Subject: Quadcopter for field mapping

We map crops and drainage for farms, fly our own fleet and pay for every repair. We need a battery-powered quadcopter that carries our multispectral camera, 200 a year for our depots.

The camera weighs 275 g and measures 86 × 66 × 27 mm, with its lens ending 74 mm below its top face. That face has two M2.5 threads 10 mm apart and a four-pin M5 socket (9 to 28 V, 8 W). It must tilt 10° either way, and its lens must stay 40 mm off the ground. Other payloads, up to 0.8 kg, bolt to four M3 holes on a 40 mm square.

Our permission covers 4.0 kg at take-off. We want 50 minutes of survey flight on a charge, at 11 m/s with the camera. With propellers off and camera and battery on, the aircraft must fit our cases: 550 × 550 × 270 mm inside.

Crews change batteries and propellers in the field without tools, and must not be able to put a propeller on the wrong motor. The aircraft meets showers, dust and stubble, and sometimes lands drifting: allow 50 N sideways on one foot. It should see a tree line 35 m ahead and read its height up to 8 m. Picture positions must be logged, and read out without opening the aircraft.

After a crash our mechanics change an arm or a leg at the depot with hand tools, without soldering, within an hour.

We aim at EUR 6,500 each, without the camera. We understand that you have machining, sheet metal, welding, printing in plastic and metal, and an assembly room, with foundries, moulders, laminators, spring makers, board assemblers, finishers and component dealers around you.

## Design

**Lifting 4.0 kg for most of an hour**

1. *Load cases.* At 4.0 kg each rotor lifts 9.8 N. I ask for twice that, 20 N, for gusts and climb. For drifting landings I size the legs at 60 N across one foot, above the 50 N asked.

2. *Large propellers, driven directly.* A 15 inch propeller hovers at 0.2 N m and 4,550 rpm: 0.2 × 476 rad/s = 95 W at the shaft. Ideal hover power goes with 1/diameter, so 13 inch would cost 15 % more. The bought 380 rpm/V motor gives 0.025 N m per ampere: 0.25 N m rated at 10 A, and 0.40 N m at 16 A, which makes the 20 N. Its own bearings take the thrust. No reducer is needed. The 30 A speed controllers are limited to 16 A.

3. *Battery.* A payload of 0.8 kg leaves 3.2 kg for aircraft and battery. The cells take 1.34 kg of it: six in series, 22.8 V × 12 Ah = 274 Wh.

**Four rotors round a narrow body**

4. *H frame.* In an X frame four arms, each 309 mm from centre to motor, meet where battery and boards want to be. Here one cross tube passes through the fuselage, and a T-joint at each end holds two short booms. That costs two T-joints, but only one tube crosses the body, and a broken boom is a straight 187 mm tube. Motors stand 424.3 mm apart across, which leaves 43 mm between tips, and 450 mm along, where the tips pass the battery's tail by about 10 mm.

5. *Carbon tubes.* The same tubes in aluminium would weigh about 90 g more, which the mass limit can't spare. The 16 × 14 boom has a section modulus of 166 mm³. Full thrust gives 20 × 184 / 166 = 22 MPa; a caught foot gives 60 × 214 / 166 = 77 MPa. The cross tube is 25 × 23.

6. *Tube ends.* Screws alone would crush a 1 mm wall. Anodised aluminium sleeves are bonded inside, and M3 screws pass through socket and tube into them. A 2 mm key pin in a slot sets each motor upright. Two split clamps hold the cross tube, with a sleeve under each.

7. *Chassis.* Two 1.5 mm plates of phenolic laminate carry clamps and boards. Carbon plate is stiffer, but it costs more and conducts under live boards.

**A battery that is half of the body**

8. *Slide-on case.* A battery in a bay needs a second skin. Here its 1.8 mm case is the upper rear fuselage. It slides 12 mm forward under four hooks and onto an XT90I connector, and a sprung latch holds it. The cells have 5.4 mm to swell.

9. *Powder-printed shells.* Tub, trim, nose, bulkhead, tray and lid would need six large moulds. At an assumed EUR 20,000 each, one year's 200 aircraft would carry EUR 100 a shell. Printing in PA12 has no tooling, and the price aim decides for it.

**Propellers that clip on one way**

10. *Sprung coupling.* A hub nut needs a tool. Four hooks under the propeller push two sprung cross pins aside, then the pins draw it down on 15° wedges. In hover, thrust pushes each pin back with 4.9 × tan 15° = 1.3 N, against about 2.5 N of spring, and spin adds to the spring. Two pegs fit only a base of the right hand. Squeezing two plungers frees the propeller.

**Legs that fold and still lock**

11. *Folding.* With legs down the aircraft is 290 mm high, too much for the case. Loose legs get lost, so each swings 90° under its boom. Down, a latch hooks over a wedge of 5.7°. A caught foot loads the hook with 60 × 197.5 / 9.9 = 1.2 kN, so latch, knuckle and block are 7075. Sideways, each of the block's two M2.5 screws sees 60 × 202 / (2 × 2.7) = 2.2 kN, or 660 MPa, so they are class 10.9.

**Camera, position and sight**

12. *Camera mount.* Four silicone dampers carry a 2 mm frame with the 40 mm bolt square. Below it a fork clamps the camera's lug with one screw, and stops it at 12° either way.

13. *Sensing.* A radar (2 to 40 m) looks out through the plastic nose, and a laser (10 m) looks down. The positioning antenna stands on a T-joint, 23 mm clear of the tips. Two receivers and a logger sit in the tail, behind a covered port.

**Power, leads and rain**

14. *Leads.* Full throttle draws 4 × 16 = 64 A. Each arm's supply pair runs inside boom and cross tube to a plug on the power board; its signal lead goes the same way to the flight controller. The supply plug is 11.5 mm across its corners and passes joints and cross tube. It can't pass the boom's 6.5 mm sleeves, so it goes on after the boom.

15. *Rain.* Baffles stand behind the belly vents, four drains open in the floor, and the speed controllers and the battery's board are coated. The battery's lid is closed over the cells, for cooling openings would let rain onto them. The grooves that give the hand a hold are 0.6 mm deep and leave 1.2 mm of wall.

**Making it**

- Shells, bulkhead, battery case, plug keeper: PA12, powder printed; skins mostly 1.6 to 1.8 mm, with bosses and hooks built in.
- T-joints, pods, clamps, payload flange, hanger, lug, battery latch: 6061, milled; inside corners take a cutter's radius.
- Hinge blocks, knuckles, leg latches, couplings, clamp plates: 7075, milled; plungers turned.
- Sleeves, collars, pod plates, joint cap, antenna base: 6061, turned, then milled or drilled where needed. Latch bushes: brass, turned.
- Chassis plates and payload frame: laminate, routed, with rounded inside corners.
- Feet and port cover: EPDM, press moulded.
- Badge: laser-cut sheet. Springs: coiled stainless wire. Power board: FR4, from a board line.
- Bought: cut and drilled tubes, motors, propellers, speed controllers, cells, modules, connectors, dampers, screws.

**Assembly and repair**

1. Build each arm on the bench: motor, controller, boom and leg. Solder its leads, pass them through the boom, then fit the plug.
2. Screw the clamps' lower halves and the boards to the lower plate, and lay it in the tub.
3. Thread the cross tube through, clamp it, and fit the T-joints.
4. Draw in each arm's leads, screw the arm in, plug it in, and fit the keeper over the plugs.
5. Close the T-joints with cap and antenna base. Fit deck, trim, bulkhead and nose, then camera, battery and propellers.

A leg comes off with its pod plate by four M2 screws. An arm is changed complete, but first 26 screws of nose, bulkhead, trim, deck and keeper must come out, and the T-joint's cap or antenna base must be unscrewed. That is the price of hidden, plugged leads.

**Check against the brief**

- 200 a year: not shown. The processes suit it, with only two small rubber moulds, but the hours of printing, milling and assembly have to be worked out.
- Take-off at 4.0 kg: 3.49 kg with the camera. That is met. With 0.8 kg of payload, and flange and hanger (27 g) off, it is 4.0 kg, without margin: to be tested, by weighing each aircraft; one above 3.2 kg with payload, flange and hanger off must shed the excess.
- 50 minutes: missed in practice. An estimated survey average of 330 W gives 274 / 330 = 0.83 h, but to an empty pack. With a fifth in reserve, plan for 40 minutes. To fly 50 and keep that reserve takes 330 × 0.833 / 0.8 = 344 Wh, so before release the cells must give way to a pack that holds this in the same 1.34 kg and the same space. Whether a dealer has one that also delivers 64 A, and at what price, has to be worked out. The 330 W must be measured in flight first, for 344 Wh leaves no room for a higher draw.
- Case: met, 473 × 498 × 241 mm over plungers and lens.
- Lens clearance: met, 49 mm at the worst tilt. Tilt: met, 12° either way. Stubble: open. Stalks above 49 mm reach the lens, so the buyer must tell their height, and a guard may have to be added.
- Camera and payload interfaces: met, by two M2.5 screws 10 mm apart, an M5 plug with 19.8 to 26.1 V, and four M3 holes on a 40 mm square; another payload bolts to the frame's square once flange and hanger are off.
- Battery and propellers without tools, right hand only: met, by button and plungers; the pegs hold a wrong propeller 2 mm too high for the pins.
- 50 N on a foot: to be tested. At 60 N the 8 × 6 leg tube sees 60 × 164 / 34.4 = 286 MPa at the knuckle, and the latch's neck an estimated 350 MPa. A load across the boom also twists it with 60 × 214 = 12.8 N m: 510 MPa in the 2 mm key pin, if that took it alone. What the screws share must be worked out before release, or the pin thickened.
- Showers and dust: to be tested. Some rain can still enter the battery by its seam and the latch's slot, and relies on drains. Water on live lithium cells can start a fire, so the test must show that they stay dry; if not, seam and slot need seals, which the model lacks. How warm they get in the closed case over a full flight has to be tested too.
- Height to 8 m: not shown. The laser is rated for 10 m, but dark crops in full sun shorten that; its dealer must state the range over them. Sight 35 m ahead: to be tested, for the radar's 40 m must hold through the ribbed, painted nose.
- Position log read from outside: met, by USB through the 30 × 12 mm port. Logging each picture: open, for the trigger's wiring to the logger has yet to be settled.
- Repair without soldering: met. Within an hour: to be tested, because of the 26 screws and the threadlocked joint cap. A smooth cap would give a spanner no hold, so it has a 17 mm hexagon.
- EUR 6,500: not costed, which must be done before release. Printed shells, stock tubes, phenolic plates and catalogue motors serve it.
- Also weak: full throttle puts 16 A through motor plugs rated 15 A continuous and 30 A peak, so it is for bursts only. Nothing in the model times them yet; the flight controller must be set to.
- Not yet in the model: the 344 Wh pack required above before release. It still has the 274 Wh cells.

design.py (build123d, millimetres) builds the pieces and their assembly, and ends with product, the parts list, where each made piece names the folder of its shop programs. Its other words: bodies: what moves as one, the first standing still; joins: how the copies of a body hold; joints: a tree, each at 0 in the pose drawn; after: joints that move first; holds_by: the pair that keeps a setting, or hand, or load; lifts_off: kept on by its weight, or free to be pulled out; lifted: off the floor for this move; stops: copies that meet at the end of a range; springs: their two ends; cables: drawn only; order: each copy with the way it comes from, and how far; show: about six seconds of the product at work; yearly: how many are made in a year; spec: the ratings, loads, sizes and flows of such a product; aside: pushed off its place meanwhile; drives: what moves each axis; tools: tool points with their payload; balances: it walks, flies, swims or balances. Part 1 of 4:

FILE: design.py
"""Survey quadcopter with an H frame, folding legs, quick-release propellers and a slide-on battery."""
import math
from functools import cache

from build123d import *


# ---- Frame. x runs along the cross tube, the nose points to -y; fuselage and pod heights count from the tubes' axis.
MOTOR_X, MOTOR_Y, TUBE_Z = 424.3 / 2, 450 / 2, 214
CROSS_D, BOOM_D, LEG_D = 25, 16, 8
TUBE_WALL = 1
GLUE_GAP, LEAD_IN = 0.1, 0.4
BOND_GAP = 0.3  # glass beads in the epoxy keep aluminium off carbon
HUB_X, HUB_D, HUB_HALF, BLEND_R = 204.5, 27, 15, 2.5
BOOM_OFFSET = MOTOR_X - HUB_X
CROSS_SOCKET_D, CROSS_MOUTH, CROSS_BALL, CROSS_SEAT = 28, 33.5, 13, 14.5  # from the hub's axis
BOOM_SOCKET_D, JOINT_MOUTH, JOINT_SEAT = 19.5, 41, 17
CROSS_SCREWS, BOOM_SCREWS = (4, 14), (7, 17)  # from the tube's end
CROSS_FLAT, BOOM_FLAT, FLAT_RUNOUT = 13.7, 9.3, 3.5  # seats of the screw heads
HUB_THREAD, HUB_PITCH, HUB_THREAD_L, HUB_FLOOR, CROSS_WAY, BOOM_WAY = 22, 1, 6, 3, 15, 13
CROSS_SLEEVE_BORE, CROSS_SLEEVE_L, BOOM_SLEEVE_BORE, BOOM_SLEEVE_L = 15, 20, 6.5, 24
KEY_D, KEY_L, KEY_SLOT, KEY_RUNOUT, CROSS_KEY, BOOM_KEY = 2, 6, 2.03, 0.3, 17, 21  # key pins under the sockets, from the tube's end
CLAMP_SLEEVE_L, CLAMP_SLEEVE_BORE, CLAMP_GROOVE_W, CLAMP_GROOVE_D = 14, 18, 2.5, 20.6
WINDOW_L, WINDOW_H, WINDOW_R, LOCK_PIN_D = 34, 11, 3, 2  # cable windows and locating pins of the cross tube
TUBE_VENT_X, TUBE_VENT_D = 72, 2
COLLAR_D, COLLAR_L, COLLAR_SCREW = 28.8, 3, (11.2, 13.4)  # the screw's height and its distance along the fuselage
COLLAR_BORE, COLLAR_EAR_D, COLLAR_EAR_T = CROSS_D + 0.3, 5.6, 2.5
CAP_T, SPIGOT_L, RELIEF_D, RELIEF_L = 1.5, 5, 20.5, 1.5
CAP_HEX, CAP_HEX_H = 17, 4  # a spanner's hold on the threadlocked cap
MAST_D, MAST_H, MAST_PLATE, MAST_PLATE_T, MAST_BORE = 26, 8, 35, 6, 17
MAST_CHAMFER = 0.3  # breaks both rims of the square plate
ANTENNA_D, ANTENNA_H, ANTENNA_FOOT_D, ANTENNA_FOOT_T, ANTENNA_HOLES = 23, 37, 33, 3, 25

# ---- Motor pod; its socket points to +y
POD_D, POD_HALF, POD_MOUTH, POD_SEAT = 37.5, 10, 44, 21
POD_WALL, POD_ROOF, POD_VENT_D = 1.5, 2.5, 8
RIB_Z, RIB_W, RIB_DEPTH, RIB_SHIFT = (2, -1, -4), 1.5, 0.7, 1.7
BEVEL, BEVEL_SHIFT = 2.5, 2
LOBE_CIRCLE_R, LOBE_R, LOBE_BLEND = 15.3, 2.5, 3
LEAD_R, LEAD_ANGLE, LEAD_PITCH = 11.3, 225, 2.2  # where the phase leads pass
PLATE_T, PLATE_BOSS_D, PLATE_BOSS_H, DRAIN_Y = 2, 25.4, 1.5, -14.5
ESC_D, ESC_T, ESC_SCREW_R, ESC_FLAT = 25, 2.1, 10, 9.6
ESC_FACE, SOLDER_T, SUPPLY_PAD, THROTTLE_PAD_Y = POD_HALF - POD_ROOF - ESC_T, 0.3, (3, 9), 7  # the plus pad lies toward -x in every pod
LEAD_D, LEAD_BEND, PHASE_PITCH, PHASE_TURN_Z = 2.2, 6.7, 3.4, 3  # 18 AWG
LANE, SUPPLY_Z, THROTTLE_Z, TWIST_Y = 2.4, 1, -2, (50, 170)  # how the leads lie in the tubes

# ---- Folding leg; y and z count from the middle of the pod plate's underside, it folds toward +y
LEG_TOP = TUBE_Z - POD_HALF - PLATE_T
HINGE, HINGE_D, HINGE_PLAY, LEG_FOLD = (4.5, -4.5), 4, 0.03, 90
LATCH_PIVOT, LATCH_SWING, LATCH_RESERVE, PIVOT_HOLE = (-5.9, -13.5), 15, 5, 2.6  # the reserve, in degrees past shut, takes up wear between settings
HEEL_GAP, FOLD_STOP = 0.5, (-6.8, -8.8)  # the knuckle swings clear of the plate, until this land of its back meets it
STOP_SCREW, STOP_SCREW_L = (4.5, -5), 4  # two set screws stop the leg down, and set the hook on its wedge by 0.3 either way
BLOCK_W, BLOCK_END, BLOCK_SCREWS, BLOCK_THREAD, BLOCK_CHAMFER, CAM_R = 6, 11.7, (-0.3, 9.2), 5.5, 0.3, 10
WEDGE_R, WEDGE_SHIFT = 8, 0.8  # ledge and hook share an arc, centred this far off the latch's pivot: a wedge of 5.7 degrees
LEDGE_TIP, LEDGE_ROOT, HOOK_TIP, HOOK_ROOT, HOOK_LAND, DETENT_ANGLE, ROOT_R = -6.2, -3, -4.6, -7.2, 0.6, 40, 0.85
KNUCKLE_W, FORK_GAP, FORK_DEPTH, LEG_SOCKET_D, KNUCKLE_H, KNUCKLE_HEAD, KNUCKLE_CHAMFER, LEG_SEAT = 12, 6.1, 17.5, 11, 38, 19, 0.6, 24
LATCH_W, PAD_W, PAD_OUT, PAD_END, PAD_R = 6, 8, -11, -24.8, 1
PAD_IN = LATCH_PIVOT[0] + (-LEG_SOCKET_D / 2 - LATCH_PIVOT[0] + (PAD_END - LATCH_PIVOT[1]) * math.sin(math.radians(LATCH_SWING))) / math.cos(math.radians(LATCH_SWING))
BUSH_D, BUSH_PLAY, BUSH_L = 4, 0.03, FORK_GAP - 0.02
LEG_SPRING_Z, LEG_SPRING_Y, LEG_SPRING_D = -20.7, (-9.3, 1), 3
FOOT_D, FOOT_H, FOOT_RIM_D, FOOT_SOLE = 16, 26, 13, 7

# ---- Motor; heights count from its foot
MOTOR_D, MOTOR_H, MOTOR_FOOT_D, MOTOR_FOOT_T = 41.5, 17, 35, 3.5
MOTOR_HOLES_R, VENT_D = 12.5, 7.5  # four M3 on the usual 25 circle
SHAFT_D, SHAFT_END, SHAFT_PILOT = 4, -1.8, 2.5
STEM_D, STEM_TOP, STEM_STEP_D = 12, 12.5, 14
STATOR_D, STATOR_Z, STATOR_H, SLOTS, POLES, COIL_R, END_TURN = 35.2, 6, 6, 18, 24, (11.1, 16.4), 1.5
RING_Z, RING_TOP, RING_BORE, MAGNET_T = 3, 14.5, 39.3, 1.7
BELL_HUB_D, BELL_HUB_Z, BELL_CEILING, BELL_SPIGOT_BORE = 21.4, 13, 15.7, 36.5
BELL_VENTS, BELL_VENT_W, BELL_CHAMFER = 8, 9, 0.8

# ---- Propeller coupling; heights count from the top of the bell, the blades lie along x
BASE_L, BASE_W, BASE_H, EAR_X, EAR_R, EAR_T = 33, 9, 9, 8, 3.7, 2
PLUNGER_D, PLUNGER_Z, PLUNGER_IN, PLUNGER_OUT, PLUNGER_TRAVEL, PLUNGER_FLOOR = 6, 5, 9.2, 22.5, 2.6, 2.8
PLUNGER_NECK = (17.5, 20)
PLUNGER_SPRING_D, DOWEL_L, DOWEL_DROP = 4.6, 14, 5
CROSS_PIN_D, CROSS_PIN_L, CROSS_PIN_Y, PIN_SLOT = 2.5, 14, 11.5, 2.9
SEAT_W, SEAT_T, SEAT_GAP, SEAT_STEP, SEAT_STEP_H, HOOK_Y, HOOK_H, HOOK_R = 14, 4, 9.1, 0.8, 2, 10.3, 8.7, 2
JAW_ANGLE, JAW_TIP, JAW_LAND, RAMP_END = 15, 10.6, 0.25, 14.1
PIN_RESERVE, PIN_HEADROOM = 1.5, 0.6  # the pin can follow the jaw's wedge by its reserve, which is 0.4 of height, and stays clear of the hook above it
PIN_RUN = (CROSS_PIN_Y - PLUNGER_TRAVEL, CROSS_PIN_Y + PIN_RESERVE)
PEG_AT, PEG_D, PEG_H, PEG_PLAY = (5.1, 4.5), 3, 2, 0.3  # keys a propeller to a motor of its own hand
PROP_HOLES, PROP_HUB_T, CLAMP_L, CLAMP_W, CLAMP_T, CLAMP_CHAMFER = 12, 3.5, 23, 11, 3, 0.6  # 4 pilot and two M3, 12 apart
PROP_ANGLES = (-28, 71, -42.5, 47)
# Blade stations: radius, leading edge y and z, trailing edge y and z, thickness, camber
BLADE_ROOT = [(7, 6.5, 1.75, -6.5, 1.75, 3, 0), (14, 6.5, 1.8, -6.4, 1.75, 3.2, 0), (21, 6.4, 2.8, -6, 1.5, 3.6, 0),
              (28, 7, 4.8, -6.4, 1, 3.6, 0.1), (35, 8.5, 7.2, -10, -0.7, 3.4, 0.5), (42, 10, 9, -18, -4, 3.2, 1)]
BLADE = [BLADE_ROOT[-1], (66, 12, 8, -15.2, -1.3, 2.9, 1.1), (90, 13, 6.8, -12.4, 0.4, 2.5, 1), (114, 13.2, 5.8, -9.5, 1, 2.2, 0.9),
         (138, 13.2, 4.8, -6.6, 1.4, 1.9, 0.7), (162, 13, 4, -3.8, 1.6, 1.6, 0.6), (185, 12.5, 3.3, -1, 1.7, 1.4, 0.4)]
WINGLET = [BLADE[-1], (188, 9.5, 3.5, -0.8, 2.4, 1.3, 0.2), (190.5, 2.5, 5.2, -0.8, 4.8, 1.2, 0)]  # 15 inch
EDGE_LAND = 0.5

# ---- Fuselage
HALF_W, BELLY, RIM, DECK, ROOF = 46, -21, 16, 18.5, 290 - TUBE_Z
SHOULDER_Z, ROOF_HALF, BILGE_R, SHOULDER_R, TAIL_R = 65, 37.5, 7, 4.5, 4
TAIL = ((97, BELLY), (124, 29), (97, ROOF))
BROW = ((-118, 53.5), (-91.5, ROOF))
# Nose stations: z, front y, half width of the front, y where the cheek meets the side
NOSE_ROWS = [(-28, -93, 28, -76), (-21, -100, 31, -83), (-10, -111, 35, -90), (0, -119, 36.5, -94), (7, -124, 37.5, -96), (16, -127.5, 37.5, -97),
             (30, -125.5, 35, -96), (54, -119, 29.5, -91), (68, -115, 26.5, -85), (84, -112, 24, -77)]
NOSE_R, CHEEK_R = 12, 22
WAVE_TOP, WAVE_PITCH, WAVE_DEPTH, WAVES = 53, 7.6, 2.1, 5
SHELL_WALL, CASE_WALL, SEAM = 1.6, 1.8, 0.2
TRIM_LINE, TRIM_PROUD, TRIM_IN = ((-140, -11), (-92, RIM), (100, RIM), (140, 3)), 0.4, 35.5
HOOKS_Y, HOOK_L, HOOK_IN, HOOK_TOP, BATTERY_TRAVEL = (-47, 57), 21.5, 43.4, DECK + 6, 12
HOOK_UNDER, HOOK_PLAY, RUNNER_PLAY, RUNNER_W, SEAT_CHAMFER = DECK + 2.8, 0.4, 0.3, 2.4, 1.2
BATTERY_FRONT, BATTERY_SPLIT = ((-93, 44), (-80, 62)), 31
VENTS = ((-50, 5.5, 30), (-50, 1, 46), (-50, -3.5, 30))  # y, z, length
VENT_H, BAFFLE_GAP, BAFFLE_T, BAFFLE_TOP = 1.8, 2.2, 1.2, 11.5  # a pocket behind the vents turns rain back
BELLY_DRAINS, BELLY_DRAIN_L, BELLY_DRAIN_W = ((28, -87), (15, 89.5)), 10, 4  # at both ends of the tub's floor, where the lower plate screens them
CASE_GROOVES, GRIP_GROOVE = ((-10, 54, 122), (2, 45, 136), (0, 35.5, 82)), 0.6  # grooves and dips give the hand a hold, and are too shallow to let rain in
SHOULDER_DIPS, DIP_L, DIP_W = (-35, 16, 67), 39, 8
BADGE_L, BADGE_W, BADGE_T, BADGE_UP = 52, 12.5, 0.61, 7.5
RECESS_FLOOR, RECESS_BACK, RECESS_HALF = 65.5, -92, (22, 17)
BUTTON_W, BUTTON_Y, BUTTON_Z, GRIP_Y, GRIP_W, GRIP_DEPTH = 26, -101, (66, 72), -97, 1.7, 0.5
TONGUE_W, TONGUE_TOP, BARB, BARB_RAMP, BUTTON_TRAVEL, GUIDE_T, GUIDE_END, GUIDE_PLAY, STEM_ROOT_R = 12, 68.5, 2.8, 6.5, 3.5, 6.5, 44, 0.2, 3.3
GUIDE_Y, GUIDE_WALL, STOP_PIN_D, STOP_PIN_L, STOP_PIN_Z = BUTTON_Y + GUIDE_T / 2, 3, 2, 12, 55
BUTTON_SPRING_Z, BUTTON_SPRING_D = (40.2, 52.5), 4
CHIN_SCREW, CHIN_SEAT, CHIN_INSERT_Z = (29, -111), 1.5, 10
TRIM_SCREW_X, TRIM_SCREWS_Y, BOSS_D, INSERT_D = 41.5, (-56, -20, 48, 88), 7, 3.5
BULKHEAD_T, BULKHEAD_SCREWS = 2.5, ((33, 36, BATTERY_FRONT[0][0]), (27, 67, BATTERY_FRONT[1][0]))  # x, z, y
PLUG_W, PLUG_H, PLUG_L, PLUG_PITCH, PLUG_DEPTH, PLUG_WALL, SOCKET_BODY, SOCKET_CUPS = 20.8, 10, 27.1, 10.9, 11, 1.1, 10, 5.5  # Amass XT90I
DATA_PIN_D, DATA_PIN_Z, DATA_CUP = 1, 1.5, 1.5  # its two signal contacts, between the poles
PLUG_Z, PLUG_MOUTH, PLUG_SCREW_X, SOCKET_FLANGE = 31, -84.5, 15, (31, 2, 13)
CASE_SCREWS, CASE_SCREW_SEAT = ((32, -85), (30, 108)), 28
CASE_SPIGOT_D, CASE_SPIGOT_H, CASE_SPIGOT_PLAY, CASE_HOLE, CASE_HEAD_HOLE = 4.2, 1, 0.4, 2.5, 4.8
CASE_SLOT_RUN = 1.2  # the tray's rear seats are slots, for lid and tray differ in length by up to 0.65
CELLS_W, CELLS_Y, CELLS_H, CELLS_PLAY, CELL_LEAD = 78, (-65, 97), 48, 0.5, (27, 65)  # x and z at which the cells' leads come out
PARTITION_T, PARTITION_PLAY, LEDGE_W, LEDGE_T, CRADLE_W, BUTTRESS_TOP = 2.2, 0.3, 3.5, 2, 7, 39  # the wall ahead of the cells
PARTITION_Y, CRADLE_X, CRADLE_END = CELLS_Y[0] - CELLS_PLAY - PARTITION_T, PLUG_W / 2 + 4.3, PLUG_MOUTH + SOCKET_FLANGE[1] + 4
MAIN_LEAD_D, MAIN_BEND = 4.4, 13.4  # 12 AWG
FOAM_T, FOAM_Y, FOAM_X, FOAM_Z = 7, (-55, 71), 30.5, 59.5  # the cells can swell by 5.4, a ninth of their height
GUARD_W, GUARD_H, GUARD_Z, GUARD_BOSS, GUARD_SCREW = 72, 17, 48.5, 5.5, (19, 46)  # the pack's management board
GUARD_Y, LINK_Z, DATA_SOCKET_Z = PARTITION_Y - GUARD_BOSS, 45, 45  # its back, and the heights of its terminals and data socket
TAP_PITCH, TAP_Z, TAP_BEND, TAP_SOCKET = 2.5, 60.5, 3.5, (5.8, 7)  # JST XH
SCUPPER_X, SCUPPERS_Y, SCUPPER_L, TAIL_DRAIN = 41.5, (-86, 5), 8, (26, 114)  # the tail's drains lie beside the logger's port
RADAR_Y, RADAR_Z, RADAR_T, RADAR_SCREW_X, RADAR_SOCKET_AT = -114.5, 25, 6, 22, (-14.5, -11)  # y of its ears' seat

# ---- Chassis and avionics
SHEET_T, FLOOR_Z, CEILING_Z = 1.5, -15.5, 14.5
LOWER_HALF, LOWER_Y, UPPER_HALF, UPPER_Y = 37.5, (-90, 93), 44, (-88.5, 95)
WELL_END, WELL_R, APRON_PLAY = 108, 6, 0.5  # the rear end of the trim's opening, which the deck's apron fills
CLAMP_X, SADDLE_W, SADDLE_L, CLAMP_SCREW_Y, PLATE_SCREW_Y, CLAMP_SPLIT, CLAMP_HEAD_Z = 24.5, 12, 52, 16.5, 22.5, 0.5, 10
POSTS = ((30, -74.5), (28.5, 58))  # the rear heads stay 1.4 inside the battery's runners
BOARD_T, STANDOFF_L, POWER_STANDOFF_L, STACK_GAP, STUD_L = 1.6, 8, 10, 6, 5
BOARD_Z, POWER_TOP = FLOOR_Z + STANDOFF_L, FLOOR_Z + POWER_STANDOFF_L + BOARD_T
POWER_Y, POWER_L, POWER_W, POWER_CORNER, POWER_HOLES = -47, 74, 40, 3, (65, 31)
POWER_FRONT = POWER_Y - POWER_W / 2
BATTERY_PAD_X, BATTERY_PAD_Y, BATTERY_HOLE = 6, -3, 3.1
XT30_W, XT30_H, XT30_PITCH, XT30_NOSE, XT30_WALL, XT30_PIN_D, XT30_GRIP = 10.2, 5.2, 5, 6, 0.6, 2, 0.04  # Amass XT30, and what its sprung pins give
XT30_BODY, XT30_LEGS, XT30_LEG_HOLE, XT30_LUG, XT30_LUG_HOLE = 4, 8, 1.9, (5.5, 3), 1  # XT30PW-F, from its shoulder
XT30_HOUSING, XT30_SLEEVE_D, XT30_L = 10.5, 3.4, 16.5  # XT30U-M, with sleeves over its solder cups
MOTOR_SOCKETS_X = (-21.6, 21.6, 7.2, -7.2)  # rotors 1 to 4, along the power board's front edge
RIBBON_X, RIBBON_Z, RIBBON_DROP_Y, WINDOW_LEAD_X = 10.4, 11.8, -31, 6  # the motors' leads run back under the deck, and drop to the window
KEEPER_T, KEEPER_EAR_T, KEEPER_EAR, KEEPER_IN, KEEPER_HALF, KEEPER_PLAY = 1.8, 2.5, 8, 27.6, 26.5, 0.3
GH_PITCH, GH_ENDS, GH_L, GH_H, GH_MATED = 1.25, 4.5, 4.05, 4.25, 5.7  # JST GH
MMCX_X, MMCX_SIDE, MMCX_L = 22.3, 3.5, 4.5  # the receivers' antenna jacks
THROTTLE_SOCKETS_X, PILOT_INLET, PILOT_OUTLET_Y = (2.9, 8.7), (6, -11.5), 4.5  # on the flight controller
PILOT_Y, PILOT_SIDE, PILOT_HOLES, PILOT_DAMPER_L, PILOT_DAMPER_THREAD = 46, 38, 30.5, 10, 4  # the usual 30.5 square
STACK_Y, STACK_L, STACK_W, STACK_HOLES, LOGGER_END = 79, 66, 24, (58, 17), 105
LASER_Y, LASER_SCREW_X, LASER_LENS_X, LASER_EAR_Z, SENSOR_PILOT = -76.5, 18, 6, -11, 8.5
LASER_L, LASER_OUTLET = 15, (10, -11)  # x and z of the socket in its front
GROMMET_Y, GROMMET_HOLE = -17.5, 9
PORT_W, PORT_H, PORT_R = 30, 12, 2.5  # passes the 10.6 x 8.5 overmould of a USB Micro-B plug
PORT_LIP, PORT_COVER_T, PORT_SQUEEZE, PORT_BEAD, TETHER_X, TETHER_D = 1.5, 1.2, 0.15, 0.4, -24, 2.5
MODULE_Y, MODULE_Z, MODULE_T, STRIP_Y, STRIP_Z, USB_Z = 32, 1, 4.5, 70, -4, 3  # radio and GNSS splitter stand on the tub's walls
# Sockets on the power board, from its middle
PILOT_SOCKET, STACK_SOCKET, PAYLOAD_SOCKET = (13.2, 15.5), (-13.2, 15.5), (0, 14.5)
RADAR_SOCKET, LASER_SOCKET, PACK_SOCKET = (-24, -6.2), (24, -6.2), (14.5, -6.2)

# ---- Payload
DAMPER_AT, DAMPER_D, DAMPER_L = (34, 22), 9, 20
FRAME_T, FLANGE_T, FLANGE_HOLES = 2, 3, 40  # four M3 on a 40 square
HANGER_W, HANGER_L, HANGER_GAP, HANGER_POCKET, HANGER_SCREW_Y = 14, 20, 8, 3, 5
HANGER_TOP = BELLY - DAMPER_L - FRAME_T - FLANGE_T
TILT_Z, TILT, FORK_ROOT, LUG_DROP = -78, -8, 10, 12
TILT_STOP, TILT_HOLE, LUG_SCREW_SEAT = 12, 3.2, -4
CAMERA_W, CAMERA_L, CAMERA_H, CAMERA_Y, LENS_Y, LENS_D, LENS_END = 86, 66, 27, -3, 4, 17, 74
CAMERA_BUTTON_X, CAMERA_BUTTON_Z, CAMERA_SEAM_Z, CAMERA_LAMP = -27, -13, -6, (-24, 17)
COVER_Y, COVER_Z, COVER_L, COVER_H, SEAM_W = 0, -15.5, 22, 12, 0.5
TOP_PANEL_W, TOP_PANEL_L, TOP_PANEL_Y = 46, 34, -5
CAMERA_SOCKET, CAMERA_PLUG_D, CAMERA_PLUG_L, CAMERA_THREAD_L = (-9, 18), 6.5, 14, 4  # M5 x 0.5 circular connector

CLEAR = {2: 2.4, 2.5: 2.9, 3: 3.4}
PITCH = {2: 0.4, 2.5: 0.45, 3: 0.5}
CSK = 2.24  # head of ISO 10642, in diameters
UP = (Align.CENTER, Align.CENTER, Align.MIN)
DOWN = (Align.CENTER, Align.CENTER, Align.MAX)
CUT = Mode.SUBTRACT


# ================================================================ Sketches and holes
def outline(points, plane=Plane.XY):
    """A closed outline; a third number rounds that corner."""
    with BuildSketch(plane) as sketch:
        Polygon(*[p[:2] for p in points], align=None)
        for p in points:
            if len(p) > 2:
                fillet(sketch.vertices().sort_by_distance((p[0], p[1], 0))[0], p[2])
    return sketch.sketch


def mirrored(half):
    """The whole outline from its half on the + side of the first coordinate."""
    return [*half, *[(-p[0], *p[1:]) for p in reversed(half)]]


def both(x, *rest):
    return [(x, *rest), (-x, *rest)]


def four(x, y, *rest):
    return [(sx * x, sy * y, *rest) for sx in (1, -1) for sy in (1, -1)]


def facing(point, way):
    """A place whose z axis points along way."""
    return Location(point) * {"+z": Rot(), "-z": Rot(180, 0, 0), "+x": Rot(0, 90, 0), "-x": Rot(0, -90, 0), "+y": Rot(-90, 0, 0), "-y": Rot(90, 0, 0)}[way]


def turned(profile):
    """Revolves radius, height pairs about z."""
    revolve(outline(profile, Plane.XZ), Axis.Z)


def across(profile, width, mode=Mode.ADD, x=0):
    """Extrudes a y, z outline to a width about x."""
    extrude(outline(profile, Plane.YZ.offset(x - width / 2)), width, dir=(1, 0, 0), mode=mode)


def drill(d, depth):
    """A hole down from each current place."""
    Cylinder(d / 2, depth, align=DOWN, mode=CUT)


def countersink(d, top):
    """A 90 degree cone from diameter top down to d."""
    Cone(d / 2, top / 2, (top - d) / 2, align=DOWN, mode=CUT)


def socket(d, depth):
    """A bore with a lead-in."""
    drill(d, depth)
    countersink(d, d + 2 * LEAD_IN)


def sunk(d, depth):
    """A clearance hole for a countersunk screw."""
    drill(CLEAR[d], depth)
    countersink(CLEAR[d], CSK * d)


def tapped(d, depth):
    """A blind thread, drilled three pitches deeper."""
    drill(d, depth)
    drill(d - PITCH[d], depth + 3 * PITCH[d])


def seams(part, first, second):
    """The edges along which two sets of faces meet."""
    ours = [e for f in part.faces() if first(f) for e in f.edges()]
    return [e for f in part.faces() if second(f) for e in f.edges() if any(e.is_same(o) for o in ours)]


def round_of(d):
    """Picks the faces that are curved to a diameter."""
    return lambda f: f.geom_type != GeomType.PLANE and any(e.geom_type == GeomType.CIRCLE and abs(e.radius - d / 2) < 1e-4 for e in f.edges())


# ================================================================ Frame
def head_flat(half, start, end):
    """Plan of the flat that the screw heads sit on, along y from start to end."""
    return [(half, start, FLAT_RUNOUT), (half + 5, start), (half + 5, end), (half, end)]


def key_slot(x, y, angle, length):
    """The slot under a socket's mouth at x, y, which takes the tube's key pin"""
    with BuildSketch() as slot:
        with Locations(Location((x, y), angle)):
            SlotCenterToCenter(2 * (length + KEY_RUNOUT), KEY_SLOT)
    extrude(slot.sketch, -HUB_HALF, mode=CUT)


def make_t_joint():
    """The cross tube enters from -x; the booms pass outboard of the hub."""
    with BuildPart() as joint:
        Cylinder(HUB_D / 2, 4 * HUB_HALF, rotation=(0, 0, 55))
        with Locations(facing((BOOM_OFFSET, 0, 0), "+y")):
            Cylinder(BOOM_SOCKET_D / 2, 2 * JOINT_MOUTH)
        fillet(seams(joint.part, round_of(HUB_D), round_of(BOOM_SOCKET_D)), BLEND_R)
        with BuildSketch():
            with BuildLine():
                r = CROSS_SOCKET_D / 2
                Polyline((r - CROSS_BALL, 0), (-CROSS_MOUTH, 0), (-CROSS_MOUTH, r), (-CROSS_BALL, r))
                RadiusArc((-CROSS_BALL, r), (r - CROSS_BALL, 0), r)
            make_face()
        revolve(axis=Axis.X)
        fillet(seams(joint.part, round_of(HUB_D), round_of(CROSS_SOCKET_D)), BLEND_R)
        Box(200, 200, 2 * HUB_HALF, mode=Mode.INTERSECT)
        for sx, sy in four(1, 1):
            flat = head_flat(BOOM_FLAT, JOINT_SEAT + 0.5, JOINT_MOUTH + 1)
            extrude(outline([(BOOM_OFFSET + sx * p[0], sy * p[1], *p[2:]) for p in flat]), HUB_HALF, both=True, mode=CUT)
        for sy in (1, -1):
            flat = head_flat(CROSS_FLAT, CROSS_BALL - 1, CROSS_MOUTH + 1)
            extrude(outline([(-p[1], sy * p[0], *p[2:]) for p in flat]), HUB_HALF, both=True, mode=CUT)
        with Locations((0, 0, HUB_HALF)):
            drill(HUB_THREAD, HUB_THREAD_L)
            drill(HUB_THREAD - HUB_PITCH, 2 * HUB_HALF - HUB_FLOOR)
        with Locations(facing((-CROSS_MOUTH, 0, 0), "-x")):
            socket(CROSS_D + GLUE_GAP, CROSS_MOUTH - CROSS_SEAT)
            drill(CROSS_WAY, CROSS_MOUTH)
        with Locations(facing((BOOM_OFFSET, JOINT_MOUTH, 0), "+y"), facing((BOOM_OFFSET, -JOINT_MOUTH, 0), "-y")):
            socket(BOOM_D + GLUE_GAP, JOINT_MOUTH - JOINT_SEAT)
            drill(BOOM_WAY, JOINT_MOUTH + 1)
        with Locations(*[facing((BOOM_OFFSET + BOOM_FLAT, sy * (JOINT_SEAT + s), 0), "+x") for s in BOOM_SCREWS for sy in (1, -1)]):
            drill(CLEAR[3], BOOM_SOCKET_D)
        with Locations(*[facing((-CROSS_SEAT - s, CROSS_FLAT, 0), "+y") for s in CROSS_SCREWS]):
            drill(CLEAR[3], CROSS_SOCKET_D)
        key_slot(-CROSS_MOUTH, 0, 0, CROSS_MOUTH - CROSS_SEAT - CROSS_KEY)
        for y, in both(JOINT_MOUTH):
            key_slot(BOOM_OFFSET, y, 90, JOINT_MOUTH - JOINT_SEAT - BOOM_KEY)
    return joint.part


def lobe_places():
    return four(*[LOBE_CIRCLE_R * math.cos(math.radians(45))] * 2)


def motor_holes():
    return [*both(MOTOR_HOLES_R, 0), *[(0, y) for y, in both(MOTOR_HOLES_R)]]


def esc_holes():
    across_leads = math.radians(LEAD_ANGLE + 90)
    return [(r * math.cos(across_leads), r * math.sin(across_leads)) for r, in both(ESC_SCREW_R)]


def make_pod():
    """A cup, open below, that carries the motor above its roof and the speed controller under it."""
    r = POD_D / 2
    with BuildPart() as pod:
        Cylinder(r, 4 * POD_HALF, rotation=(0, 0, -90))
        with Locations(facing((0, 0, 0), "+y")):
            Cylinder(BOOM_SOCKET_D / 2, POD_MOUTH, align=UP)
        fillet(seams(pod.part, round_of(POD_D), round_of(BOOM_SOCKET_D)), BLEND_R)
        Box(200, 200, 2 * POD_HALF, mode=Mode.INTERSECT)
        for sx in (1, -1):
            flat = head_flat(BOOM_FLAT, POD_SEAT + 1, POD_MOUTH + 1)
            extrude(outline([(sx * p[0], *p[1:]) for p in flat]), POD_HALF, both=True, mode=CUT)
        # Ribs and bevel are cut off centre, so that they fade toward the boom
        for z in RIB_Z:
            with BuildSketch(Plane.XY.offset(z)):
                Rectangle(2 * POD_D, POD_D, align=(Align.CENTER, Align.MAX))
                with Locations((0, RIB_SHIFT)):
                    Circle(r - RIB_DEPTH + RIB_SHIFT, mode=CUT)
            extrude(amount=RIB_W / 2, both=True, mode=CUT)
        lip = r - BEVEL + BEVEL_SHIFT
        bevel = outline([(lip, POD_HALF), (lip + 4, POD_HALF - 4), (lip + 4, POD_HALF)], Plane.XZ).rotate(Axis.Z, 160).moved(Pos(0, BEVEL_SHIFT))
        revolve(bevel, Axis((0, BEVEL_SHIFT, 0), (0, 0, 1)), 220, mode=CUT)
        with BuildSketch(Plane.XY.offset(-POD_HALF)):
            Circle(r - POD_WALL)
            with PolarLocations(LOBE_CIRCLE_R + 2, 4, 45):
                SlotCenterToCenter(4, 2 * LOBE_R, mode=CUT)
            offset(amount=-LOBE_BLEND)
            offset(amount=LOBE_BLEND)
        extrude(amount=2 * POD_HALF - POD_ROOF, mode=CUT)
        with Locations(*[facing((x, y, -POD_HALF), "-z") for x, y in lobe_places()]):
            tapped(2, 6)
        with Locations((0, 0, POD_HALF)):
            drill(POD_VENT_D, POD_ROOF)
            with Locations(*esc_holes()):
                drill(2, POD_ROOF)
        with Locations(*[facing((x, y, POD_HALF - POD_ROOF), "-z") for x, y in motor_holes()]):
            sunk(3, POD_ROOF)
        with BuildSketch(Plane.XY.offset(POD_HALF)):
            with PolarLocations(LEAD_R - 0.4, 1, LEAD_ANGLE):
                SlotOverall(9, 3.6, rotation=90)
        extrude(amount=-POD_ROOF, mode=CUT)
        with Locations(facing((0, POD_MOUTH, 0), "+y")):
            socket(BOOM_D + GLUE_GAP, POD_MOUTH - POD_SEAT)
            drill(BOOM_WAY, POD_MOUTH - LOBE_CIRCLE_R + 1)
        with Locations(*[facing((BOOM_FLAT, POD_SEAT + s, 0), "+x") for s in BOOM_SCREWS]):
            drill(CLEAR[3], BOOM_SOCKET_D)
        key_slot(0, POD_MOUTH, 90, POD_MOUTH - POD_SEAT - BOOM_KEY)
    return pod.part


# ================================================================ Propeller
def camber_line(row, share):
    """A point of a blade station's mean line, from the leading edge (0) to the trailing edge (1)."""
    x, y0, z0, y1, z1, _, camber = row
    return Vector(x, y0 + (y1 - y0) * share, z0 + (z1 - z0) * share + camber * 4 * share * (1 - share))


def aerofoil(row):
    """A blade station: squarish at the hub, thickest at a third of the chord further out."""
    shares = (0, 0.04, 0.15, 0.36, 0.64, 0.85, 0.96, 1)
    hub, wing = (0, 0.62, 0.97, 1, 1, 0.97, 0.62, 0), (0, 0.4, 0.82, 1, 0.73, 0.33, 0.1, 0)
    out = min(max((abs(row[0]) - 14) / 21, 0), 1)
    half = [(EDGE_LAND + (row[5] - EDGE_LAND) * (h + (w - h) * out)) / 2 for h, w in zip(hub, wing)]
    top, under = ([camber_line(row, s) + Vector(0, 0, way * t) for s, t in zip(shares, half)] for way in (1, -1))
    knots = [0, 0.08, 0.2, 0.39, 0.61, 0.8, 0.92, 1]
    return Wire([Edge.make_spline(top, parameters=knots), Edge.make_line(top[-1], under[-1]),
                 Edge.make_spline(under[::-1], parameters=knots), Edge.make_line(under[0], top[0])])


def blade_runs(hand):
    """The stations of both blades, each from hub to tip; hand is 1 for an anticlockwise rotor, -1 for a clockwise one."""
    side = lambda rows, s: [(s * x, s * hand * y0, z0, s * hand * y1, z1, t, c) for x, y0, z0, y1, z1, t, c in rows]
    return [side(rows, s) for s in (1, -1) for rows in (BLADE_ROOT, BLADE, WINGLET)]


def propeller(hand):
    """Two twisted blades with turned-up tips, on a flat hub."""
    with BuildPart() as prop:
        runs = blade_runs(hand)
        for rows in runs:
            add(Solid.make_loft([aerofoil(row) for row in rows]))
        extrude(Face(aerofoil(runs[0][0])), 2 * BLADE_ROOT[0][0], dir=(-1, 0, 0))
        with BuildSketch():
            SlotOverall(CLAMP_L, CLAMP_W)
        extrude(amount=PROP_HUB_T)
        with Locations((0, 0, PROP_HUB_T)):
            drill(SHAFT_D + 0.03, PROP_HUB_T)
            with Locations(*both(PROP_HOLES / 2, 0)):
                drill(CLEAR[3], PROP_HUB_T)
    return prop.part


def make_propeller_ccw():
    return propeller(1)


def make_propeller_cw():
    return propeller(-1)


# ================================================================ Fuselage
def inset(points, wall):
    """Moves an open run of points to its left by wall."""
    ways = [(Vector(*b[:2]) - Vector(*a[:2])).normalized() for a, b in zip(points, points[1:])]
    lefts = [Vector(-w.Y, w.X) for w in (ways[0], *ways, ways[-1])]
    moved = [Vector(*p[:2]) + (a + b) * (wall / (1 + a.dot(b))) for p, a, b in zip(points, lefts, lefts[1:])]
    return [(m.X, m.Y, *[r - wall for r in p[2:]]) for m, p in zip(moved, points)]


def hull_section(wall):
    """The fuselage's section across, a wall's thickness in from the skin."""
    half = inset([(0, BELLY), (HALF_W, BELLY, BILGE_R), (HALF_W, SHOULDER_Z, SHOULDER_R), (ROOF_HALF, ROOF, SHOULDER_R), (0, ROOF)], wall)[1:-1]
    return mirrored([p if p[2] > 0 else p[:2] for p in half])


@cache
def hull(wall=0.0):
    """The fuselage without its nose's curves, a wall's thickness in from the skin."""
    (y0, z0), (y1, z1), (y2, z2) = TAIL
    tail = inset([(2 * y0 - y1, 2 * z0 - z1), (y1, z1, 20), (2 * y2 - y1, 2 * z2 - z1)], wall)
    with BuildPart() as body:
        extrude(outline(hull_section(wall), Plane.XZ), 140, both=True)
        across([(-150, tail[0][1]), *tail, (-150, tail[-1][1])], 4 * HALF_W, Mode.INTERSECT)
        fillet(seams(body.part, lambda f: f.center().Y > 90, lambda f: -100 < f.center().Y < 90), TAIL_R - wall)
    return body.part


def nose_row(z):
    """The nose's station at a height, on a smooth curve through NOSE_ROWS."""
    def straight(h):
        a, b = next((a, b) for a, b in zip(NOSE_ROWS, NOSE_ROWS[1:]) if h <= b[0] or b is NOSE_ROWS[-1])
        return [u + (v - u) * (h - a[0]) / (b[0] - a[0]) for u, v in zip(a[1:], b[1:])]
    return [sum(column) / 9 for column in zip(*(straight(z + k) for k in range(-4, 5)))]


def nose_plan(z, wall, ribbed):
    """The plan of the nose at a height. A rib's trough sets the front back and leaves the cheek alone."""
    front, half, side = nose_row(z)
    lean = math.hypot(1, (nose_row(z + 1)[0] - nose_row(z - 1)[0]) / 2)
    wave = min(max((WAVE_TOP - z) / WAVE_PITCH, 0), WAVES)
    dip = WAVE_DEPTH * (1 - math.cos(2 * math.pi * wave)) / 2 if ribbed else WAVE_DEPTH * 0.8 * (wall > 0)
    corner = half + (HALF_W + 1 - half) * dip / (side - front)
    run = [(0, front + dip), (corner, front + dip, NOSE_R + 2 * dip), (HALF_W + 1, side, CHEEK_R), (HALF_W + 1, 150)]
    points = inset(run, wall * lean)[1:]
    side_x = HALF_W + 1 - wall
    return outline(mirrored([points[0], (side_x, *points[1][1:]), (side_x, 150)]), Plane.XY.offset(z))


@cache
def skin(wall=0.0, ribbed=False):
    """The whole fuselage as one solid."""
    step = WAVE_PITCH / 4 if ribbed else WAVE_PITCH
    levels = [WAVE_TOP + k * step for k in range(-60, 20) if (-8 if ribbed else -28) < WAVE_TOP + k * step < 84]
    (y0, z0), (y1, z1) = BROW
    brow = inset([(0, ROOF + 0.6), (y1 + 0.7, ROOF + 0.6, 22), (2 * y0 - y1, 2 * z0 - z1)], wall)
    with BuildPart() as body:
        loft([nose_plan(z, wall, ribbed) for z in levels])
        add(hull(wall), mode=Mode.INTERSECT)
        across([*brow, (brow[-1][0], 100), (0, 100)], 4 * HALF_W, CUT)
    return body.part


def trim_line(lift):
    """The seam between tub and trim, lifted by so much."""
    return [(y, z, 12) if 0 < k < 3 else (y, z) for k, (y, z) in enumerate(inset(TRIM_LINE, lift))]


def below_trim(lift):
    return [*trim_line(lift), (140, -60), (-140, -60)]


def seam_line(shift):
    """The stepped seam between nose and battery, from the deck up, moved to the rear by shift."""
    (y0, z0), (y1, z1) = BATTERY_FRONT
    return inset([(y0, -30), (y0, z0), (y1, z1), (y1, ROOF + 10)], -shift)


def stack_holes():
    return [(x, STACK_Y + y) for x, y in four(STACK_HOLES[0] / 2, STACK_HOLES[1] / 2)]


def trim_holes():
    return [p for y in TRIM_SCREWS_Y for p in both(TRIM_SCREW_X, y)]


def collar_holes():
    """The screws of a collar, across its axis."""
    return [(s * COLLAR_SCREW[0], s * COLLAR_SCREW[1]) for s in (1, -1)]


def collar_places():
    """On the tub's sides, z pointing out."""
    return [Rot(0, 0, angle) * facing((HALF_W, 0, 0), "+x") for angle in (180, 0)]


def port_plane():
    """On the tail's lower face, z pointing out; halfway through the wall it is level with the logger's USB socket."""
    (y0, z0), (y1, z1) = TAIL[:2]
    out = Vector(0, z1 - z0, y0 - y1).normalized()
    z = USB_Z + out.Z * SHELL_WALL / 2
    return Plane((0, y0 + (y1 - y0) * (z - z0) / (z1 - z0), z), x_dir=(1, 0, 0), z_dir=out)


def make_tub():
    """The vented belly shell. Air passes over the baffles behind the vents; rain falls to their sills and leaves by the lowest vent.

    What comes in round the battery latch or off the deck leaves by the drains in the floor.
    """
    wall, (vent_y, _, vent_l), sill = HALF_W - SHELL_WALL, VENTS[1], VENTS[2][1] - VENT_H / 2
    with BuildPart() as baffles:
        with Locations(*both(wall - BAFFLE_T, vent_y, sill - BAFFLE_T)):
            Box(2 * BAFFLE_GAP, vent_l + 2 + 2 * BAFFLE_T, BAFFLE_TOP - sill + BAFFLE_T, align=UP)
        with Locations(*both(wall, vent_y, sill)):
            Box(2 * BAFFLE_GAP, vent_l + 2, 2 * BAFFLE_TOP, align=UP, mode=CUT)
    with BuildPart() as room:
        add(skin(SHELL_WALL))
        add(baffles.part, mode=CUT)
        with BuildSketch(Plane.XY.offset(CEILING_Z)):
            with Locations(*[(x + math.copysign(3, x), y) for x, y in trim_holes()]):
                SlotCenterToCenter(6, BOSS_D)
        extrude(amount=-9, mode=CUT)
        with Locations(*four(*DAMPER_AT, FLOOR_Z - SHEET_T)):
            drill(DAMPER_D, 10)
        with Locations(*both(LASER_SCREW_X, LASER_Y, LASER_EAR_Z)):
            drill(5.5, 10)
        with Locations(*both(*CHIN_SCREW, RIM)):
            drill(BOSS_D + 1, 40)
    with BuildPart() as tub:
        add(skin())
        add(room.part, mode=CUT)
        across(below_trim(0), 4 * HALF_W, Mode.INTERSECT)
        with Locations(*collar_places()):
            drill(COLLAR_D + 0.4, 2 * SHELL_WALL)
            with Locations(*collar_holes()):
                drill(CLEAR[2], 2 * SHELL_WALL)
        with BuildSketch(Plane.YZ.offset(HALF_W), Plane.YZ.offset(-HALF_W)):
            for y, z, length in VENTS:
                with Locations((y, z)):
                    SlotOverall(length, VENT_H)
        extrude(amount=SHELL_WALL + 0.2, both=True, mode=CUT)
        with Locations(*[(x, y, CEILING_Z) for x, y in trim_holes()]):
            drill(INSERT_D, 6)
        with Locations(*four(*DAMPER_AT, FLOOR_Z)):
            drill(CLEAR[3], 10)
        with Locations(*both(LASER_SCREW_X, LASER_Y, LASER_EAR_Z)):
            drill(1.7, SENSOR_PILOT)
        with Locations(*both(LASER_LENS_X, LASER_Y, FLOOR_Z)):
            drill(8.6, 10)
        with Locations((0, GROMMET_Y, FLOOR_Z)):
            drill(GROMMET_HOLE, 10)
        with BuildSketch(Plane.XY.offset(BELLY)):
            with Locations(*[p for x, y in BELLY_DRAINS for p in both(x, y)]):
                SlotOverall(BELLY_DRAIN_L, BELLY_DRAIN_W)
        extrude(amount=FLOOR_Z - BELLY, mode=CUT)
        with Locations(*both(*CHIN_SCREW, CHIN_SEAT)):
            drill(5.2, 30)
            Cylinder(CLEAR[2.5] / 2, 20, mode=CUT)
        with BuildSketch(port_plane()):  # the logger's USB port and card slot, and the hole of their cover's tether
            RectangleRounded(PORT_W, PORT_H, PORT_R)
            with Locations((TETHER_X, 0)):
                Circle(TETHER_D / 2)
        extrude(amount=SHELL_WALL + 1, both=True, mode=CUT)
    return tub.part


def make_port_cover():
    """Its flange lies on z = 0. The hollow plug snaps into the logger's port, and hangs by its tether when the tab is pulled"""
    with BuildPart() as cover:
        with BuildSketch():
            RectangleRounded(PORT_W + 2 * PORT_LIP, PORT_H + 2 * PORT_LIP, PORT_R + PORT_LIP)
            SlotCenterPoint((0, 0), (TETHER_X, 0), 2 * TETHER_D)
            SlotCenterPoint((0, 0), (PORT_W / 2 + 2 * PORT_LIP, 0), 2 * TETHER_D + 1)
        extrude(amount=PORT_COVER_T)
        for top, grow, depth in ((0, PORT_SQUEEZE, SHELL_WALL), (-SHELL_WALL, PORT_BEAD, 2 * PORT_BEAD)):
            with BuildSketch(Plane.XY.offset(top)):
                RectangleRounded(PORT_W + 2 * grow, PORT_H + 2 * grow, PORT_R + grow)
                RectangleRounded(PORT_W - 2 * PORT_COVER_T, PORT_H - 2 * PORT_COVER_T, PORT_R - PORT_COVER_T, mode=CUT)
                with Locations((TETHER_X, 0)):
                    Circle(TETHER_D / 2 + grow)
            extrude(amount=-depth)
        chamfer(cover.edges().group_by(Axis.Z)[0], PORT_BEAD)
    return cover.part


def hook_outline(y):
    return [(y, DECK - 1), (y, DECK + 1.5), (y + 8, HOOK_TOP, 4), (y + HOOK_L, HOOK_TOP, 1.5), (y + HOOK_L, HOOK_UNDER, 1), (y + 12, HOOK_UNDER), (y + 9.5, DECK), (y + 9.5, DECK - 1)]


def make_trim():
    """The silver band: it covers the shells' seam, and its four hooks hold the battery down."""
    with BuildPart() as trim:
        add(skin(-TRIM_PROUD))
        across([*trim_line(0), *trim_line(DECK - RIM)[::-1]], 4 * HALF_W, Mode.INTERSECT)
        extrude(outline(mirrored([(22, -114, 4), (22, -100, 3), (TRIM_IN, -100, 4), (TRIM_IN, WELL_END, WELL_R)])), 40, both=True, mode=CUT)
        hook_w = HALF_W - HOOK_IN
        for y in HOOKS_Y:
            for x, in both(HOOK_IN + hook_w / 2):
                across(hook_outline(y), hook_w, x=x)
        for s in (1, -1):  # the hooks' chamfers lead the battery in
            lead_in = [(s * HOOK_IN, HOOK_TOP - SEAT_CHAMFER), (s * (HOOK_IN + SEAT_CHAMFER), HOOK_TOP), (s * HOOK_IN, HOOK_TOP)]
            extrude(outline(lead_in, Plane.XZ), 140, both=True, mode=CUT)
        with Locations(*[(x, y, DECK) for x, y in trim_holes()]):
            sunk(2.5, 5)
        with Locations(*both(*CHIN_SCREW, DECK)):
            drill(CLEAR[2.5], 20)
    return trim.part


def brow_plane():
    """On the brow at the badge's middle, z pointing out."""
    (y0, z0), (y1, z1) = BROW
    up = Vector(0, y1 - y0, z1 - z0).normalized()
    return Plane(Vector(0, y0, z0) + up * BADGE_UP, x_dir=(1, 0, 0), z_dir=(0, -up.Z, up.Y))


def recess_plan(grow):
    front, back = RECESS_HALF
    return outline(mirrored([(front + 2 + grow, RECESS_BACK - 18), (back + grow, RECESS_BACK + grow, 3 + grow)]), Plane.XY.offset(RECESS_FLOOR - grow))

def make_nose():
    """The ribbed radome, with the badge's recess and the finger recess of the battery latch."""
    with BuildPart() as room:
        add(skin(SHELL_WALL))
        extrude(recess_plan(SHELL_WALL), 20, dir=(0, 0, 1), mode=CUT)
        with BuildSketch(Plane.XY.offset(CHIN_INSERT_Z + 7)):
            with Locations(*both(CHIN_SCREW[0] + 10, CHIN_SCREW[1])):
                SlotCenterToCenter(20, BOSS_D)
        extrude(amount=-20, mode=CUT)
        with Locations(*[facing((sx, y - BULKHEAD_T, z), "+y") for x, z, y in BULKHEAD_SCREWS for sx in (x, -x)]):
            drill(BOSS_D, 40)
        with Locations(*[facing(p, "+y") for p in both(RADAR_SCREW_X, RADAR_Y, RADAR_Z)]):
            drill(5.5, 20)
    with BuildPart() as nose:
        add(skin(0, True))
        add(room.part, mode=CUT)
        across(below_trim(DECK - RIM), 4 * HALF_W, CUT)
        across([*seam_line(0), (150, ROOF + 10), (150, -30)], 4 * HALF_W, CUT)
        extrude(recess_plan(0), 20, dir=(0, 0, 1), mode=CUT)
        with Locations((0, BUTTON_Y - 1.6, BUTTON_Z[1] + 0.6)):
            Box(BUTTON_W + 0.8, 20, 12, align=(Align.CENTER, Align.MIN, Align.MAX), mode=CUT)
        with BuildSketch(brow_plane()):
            SlotOverall(BADGE_L + 0.6, BADGE_W + 0.6)
        extrude(amount=BADGE_T, both=True, mode=CUT)
        with Locations(*both(*CHIN_SCREW, CHIN_INSERT_Z + 5.5)):
            drill(INSERT_D, 20)
        with Locations(*[facing((sx, y - BULKHEAD_T, z), "+y") for x, z, y in BULKHEAD_SCREWS for sx in (x, -x)]):
            drill(INSERT_D, 7)
        with Locations(*[facing(p, "+y") for p in both(RADAR_SCREW_X, RADAR_Y, RADAR_Z)]):
            drill(1.7, SENSOR_PILOT)
    return nose.part


def make_badge():
    with BuildPart() as badge:
        with BuildSketch():
            SlotOverall(BADGE_L, BADGE_W)
        extrude(amount=BADGE_T)
    return badge.part


def make_bulkhead():
    """Closes the nose toward the battery, and carries the plug and the latch"""
    wall_y, sill = BATTERY_FRONT[1][0], BUTTON_Z[0] - BUTTON_TRAVEL - 0.3
    with BuildPart() as wall:
        across([*seam_line(0), *seam_line(-BULKHEAD_T)[::-1]], 4 * HALF_W)
        add(skin(SHELL_WALL + 0.3), mode=Mode.INTERSECT)
        with Locations((0, 0, DECK + 0.3)):
            Box(200, 400, 60, align=DOWN, mode=CUT)
        foot_y = BATTERY_FRONT[0][0] - BULKHEAD_T
        across([(foot_y, RIM), (POSTS[0][1] + 5, RIM), (POSTS[0][1] + 5, DECK - 0.1), (foot_y + BULKHEAD_T, DECK - 0.1),
                (foot_y + BULKHEAD_T, DECK + 1), (foot_y, DECK + 1)], 2 * TRIM_IN - 0.6)
        front, floor = BUTTON_Y - GUIDE_WALL, BUTTON_SPRING_Z[0]
        guide = [(front, sill), (front, floor - 2, 2), (BATTERY_FRONT[0][0] - 0.5, floor - 2), (BATTERY_FRONT[0][0] - 0.5, BATTERY_FRONT[0][1]), (wall_y - 1, sill)]
        across(guide, TONGUE_W + 2 * GUIDE_WALL)
        with Locations((0, wall_y, sill)):
            Box(TONGUE_W + 0.6, 8, 20, align=UP, mode=CUT)
        with Locations((0, GUIDE_Y, sill)):
            Box(TONGUE_W + 2 * GUIDE_PLAY, GUIDE_T + 2 * GUIDE_PLAY, sill - floor, align=DOWN, mode=CUT)
            Box(TONGUE_W + 2 * GUIDE_PLAY, GUIDE_T / 2 + STEM_ROOT_R + GUIDE_PLAY, STEM_ROOT_R, align=(Align.CENTER, Align.MIN, Align.MAX), mode=CUT)
        with Locations(facing((0, front, STOP_PIN_Z), "-y")):
            drill(STOP_PIN_D + GLUE_GAP, STOP_PIN_L)
        with Locations((0, GUIDE_Y, floor)):  # drains the guide
            Box(2 * TONGUE_W, 2, 1.5, align=UP, mode=CUT)
        with Locations((0, BATTERY_FRONT[0][0], PLUG_Z)):
            Box(PLUG_W + 0.5, 10, PLUG_H + 0.5, mode=CUT)
        with Locations(*[facing((sx, sy, sz), "+y") for x, sz, sy in (*BULKHEAD_SCREWS, (PLUG_SCREW_X, PLUG_Z, BATTERY_FRONT[0][0])) for sx in (x, -x)]):
            sunk(2.5, 4)
        with Locations(*both(*POSTS[0], DECK - 0.1)):
            sunk(3, 4)
    return wall.part


def make_battery_latch():
    """A thumb on the button lowers the barb out of the battery; the pin in its wide hole stops it both ways.

    The stem is guided over 14.3 with 0.4 of play, so the barb can drop by 0.6 of its 2.7 bite and no more.
    """
    (under, top), back, wall_y = BUTTON_Z, BUTTON_Y + GUIDE_T, BATTERY_FRONT[1][0]
    catch, tip = wall_y + SEAM + CASE_WALL + 0.4, TONGUE_TOP + BARB
    end = catch + 1 + BARB_RAMP
    with BuildPart() as latch:
        across([(BUTTON_Y, GUIDE_END, 0.6), (back, GUIDE_END, 0.6), (back, under, STEM_ROOT_R), (end, under, 0.6), (end, TONGUE_TOP - 0.3), (catch + 1, tip), (catch, tip),
                (catch, TONGUE_TOP), (wall_y - 0.3, TONGUE_TOP), (wall_y - 0.3, top), (BUTTON_Y, top, 1)], TONGUE_W)
        across([(BUTTON_Y, under, 1), (RECESS_BACK + 0.5, under, 1), (RECESS_BACK + 0.5, top, 1), (BUTTON_Y, top, 1)], BUTTON_W)
        with Locations((0, GRIP_Y, top)):
            Box(BUTTON_W, GRIP_W, GRIP_DEPTH, align=DOWN, mode=CUT)
        with Locations(facing((0, BUTTON_Y, STOP_PIN_Z + BUTTON_TRAVEL / 2), "-y")):
            drill(STOP_PIN_D + BUTTON_TRAVEL, GUIDE_T)
        with Locations(facing((0, GUIDE_Y, GUIDE_END), "-z")):
            drill(BUTTON_SPRING_D + 0.5, BUTTON_SPRING_Z[1] - GUIDE_END)
    return latch.part


# ================================================================ Battery
CASE_FLOOR = DECK + 0.5  # clear of the trim, for the runners carry the battery
CELLS_Z = CASE_FLOOR + CASE_WALL


def case_body(wall):
    """The battery's case as one solid, a wall's thickness in from its skin."""
    floor = inset([(-100, CASE_FLOOR), (TRIM_LINE[2][0] + 0.4, CASE_FLOOR, 14), (TRIM_LINE[3][0] + 0.4, TRIM_LINE[3][1] + CASE_FLOOR - RIM)], wall)
    with BuildPart() as body:
        add(hull(wall))
        across([*seam_line(SEAM + wall), (-170, ROOF + 10), (-170, -30)], 4 * HALF_W, CUT)
        across([*floor, (150, -40), (-100, -40)], 4 * HALF_W, CUT)
    return body.part


def case_screw_places():
    return [p for x, y in CASE_SCREWS for p in both(x, y)]


def case_seats(d, z):
    """The plan of the tray's screw seats at a height: round in front, where they place the lid, and slotted along the case at the rear"""
    front, rear = CASE_SCREWS
    with BuildSketch(Plane.XY.offset(z)) as seats:
        with Locations(*both(*front)):
            Circle(d / 2)
        with Locations(*both(*rear)):
            SlotCenterToCenter(CASE_SLOT_RUN, d, rotation=90)
    return seats.sketch


def socket_window():
    """Lets the XT90 plug's shroud in, with a lead-in"""
    front = BATTERY_FRONT[0][0] + SEAM
    with Locations((0, front, PLUG_Z)):
        Box(PLUG_W + 1.6, 8, PLUG_H + 1.6, mode=CUT)
    mouth = [outline(mirrored([((PLUG_W + room) / 2, PLUG_Z + way * (PLUG_H + room) / 2) for way in (-1, 1)]), Plane.XZ.offset(-front - depth))
             for depth, room in ((0, 3.2), (0.8, 1.6))]
    loft(mouth, mode=CUT)


def socket_cradle():
    """Two posts behind the front wall, in each half of the case"""
    front = BATTERY_FRONT[0][0] + 1
    with Locations(*both(CRADLE_X, front, BATTERY_SPLIT)):
        Box(CRADLE_W, CRADLE_END - front, 21, align=(Align.CENTER, Align.MIN, Align.CENTER), mode=CUT)


def socket_groove():
    """The posts' groove holds the socket's flange, and lets it float onto the plug"""
    width, thick, height = SOCKET_FLANGE
    with Locations((0, PLUG_MOUTH + thick + 0.5, PLUG_Z)):
        Box(width + 1, thick + 0.2, height + 0.6, mode=CUT)


def guard_screws():
    """On the back of the pack's management board."""
    return [facing((x, GUARD_Y, z), "-y") for x, z in both(*GUARD_SCREW)]


def partition():
    """Stops the cells short of all that is live, and carries the board

    Dropped 1 m on its nose, the pack presses with 4.4 kN: 15 MPa in the floor and the two buttresses, between which the socket's cups lie.
    """
    with BuildPart() as wall:
        extrude(outline(hull_section(CASE_WALL + PARTITION_PLAY), Plane.XZ.offset(-PARTITION_Y)), PARTITION_T, dir=(0, 1, 0))
        split(bisect_by=Plane.XY.offset(BATTERY_SPLIT))
        with Locations((0, PARTITION_Y + PARTITION_T / 2, BATTERY_SPLIT)):
            Box(2 * HALF_W - CASE_WALL, PARTITION_T, BATTERY_SPLIT - CELLS_Z, align=DOWN)
        clear = CRADLE_END + PARTITION_PLAY
        for x, in both(CRADLE_X):
            across([(CRADLE_END, CELLS_Z), (PARTITION_Y, CELLS_Z), (PARTITION_Y, BUTTRESS_TOP), (clear + 1, BUTTRESS_TOP), (clear, BUTTRESS_TOP - 1), (clear, BATTERY_SPLIT),
                    (CRADLE_END, BATTERY_SPLIT)], CRADLE_W, x=x)
        with BuildSketch(Plane.XZ.offset(-PARTITION_Y)):  # the cells' leads and taps drop into these notches
            with Locations(*both(CELL_LEAD[0], ROOF)):
                RectangleRounded(MAIN_LEAD_D + 1, 2 * (ROOF - CELL_LEAD[1]) + MAIN_LEAD_D + 2, 2)
            with Locations((0, ROOF)):
                RectangleRounded(7 * TAP_PITCH + 1, 2 * (ROOF - TAP_Z + 1), 1)
        extrude(amount=-PARTITION_T, mode=CUT)
        with Locations(*guard_screws()):
            Cylinder(3, GUARD_BOSS, align=DOWN)
            drill(1.7, GUARD_BOSS)
    return wall.part
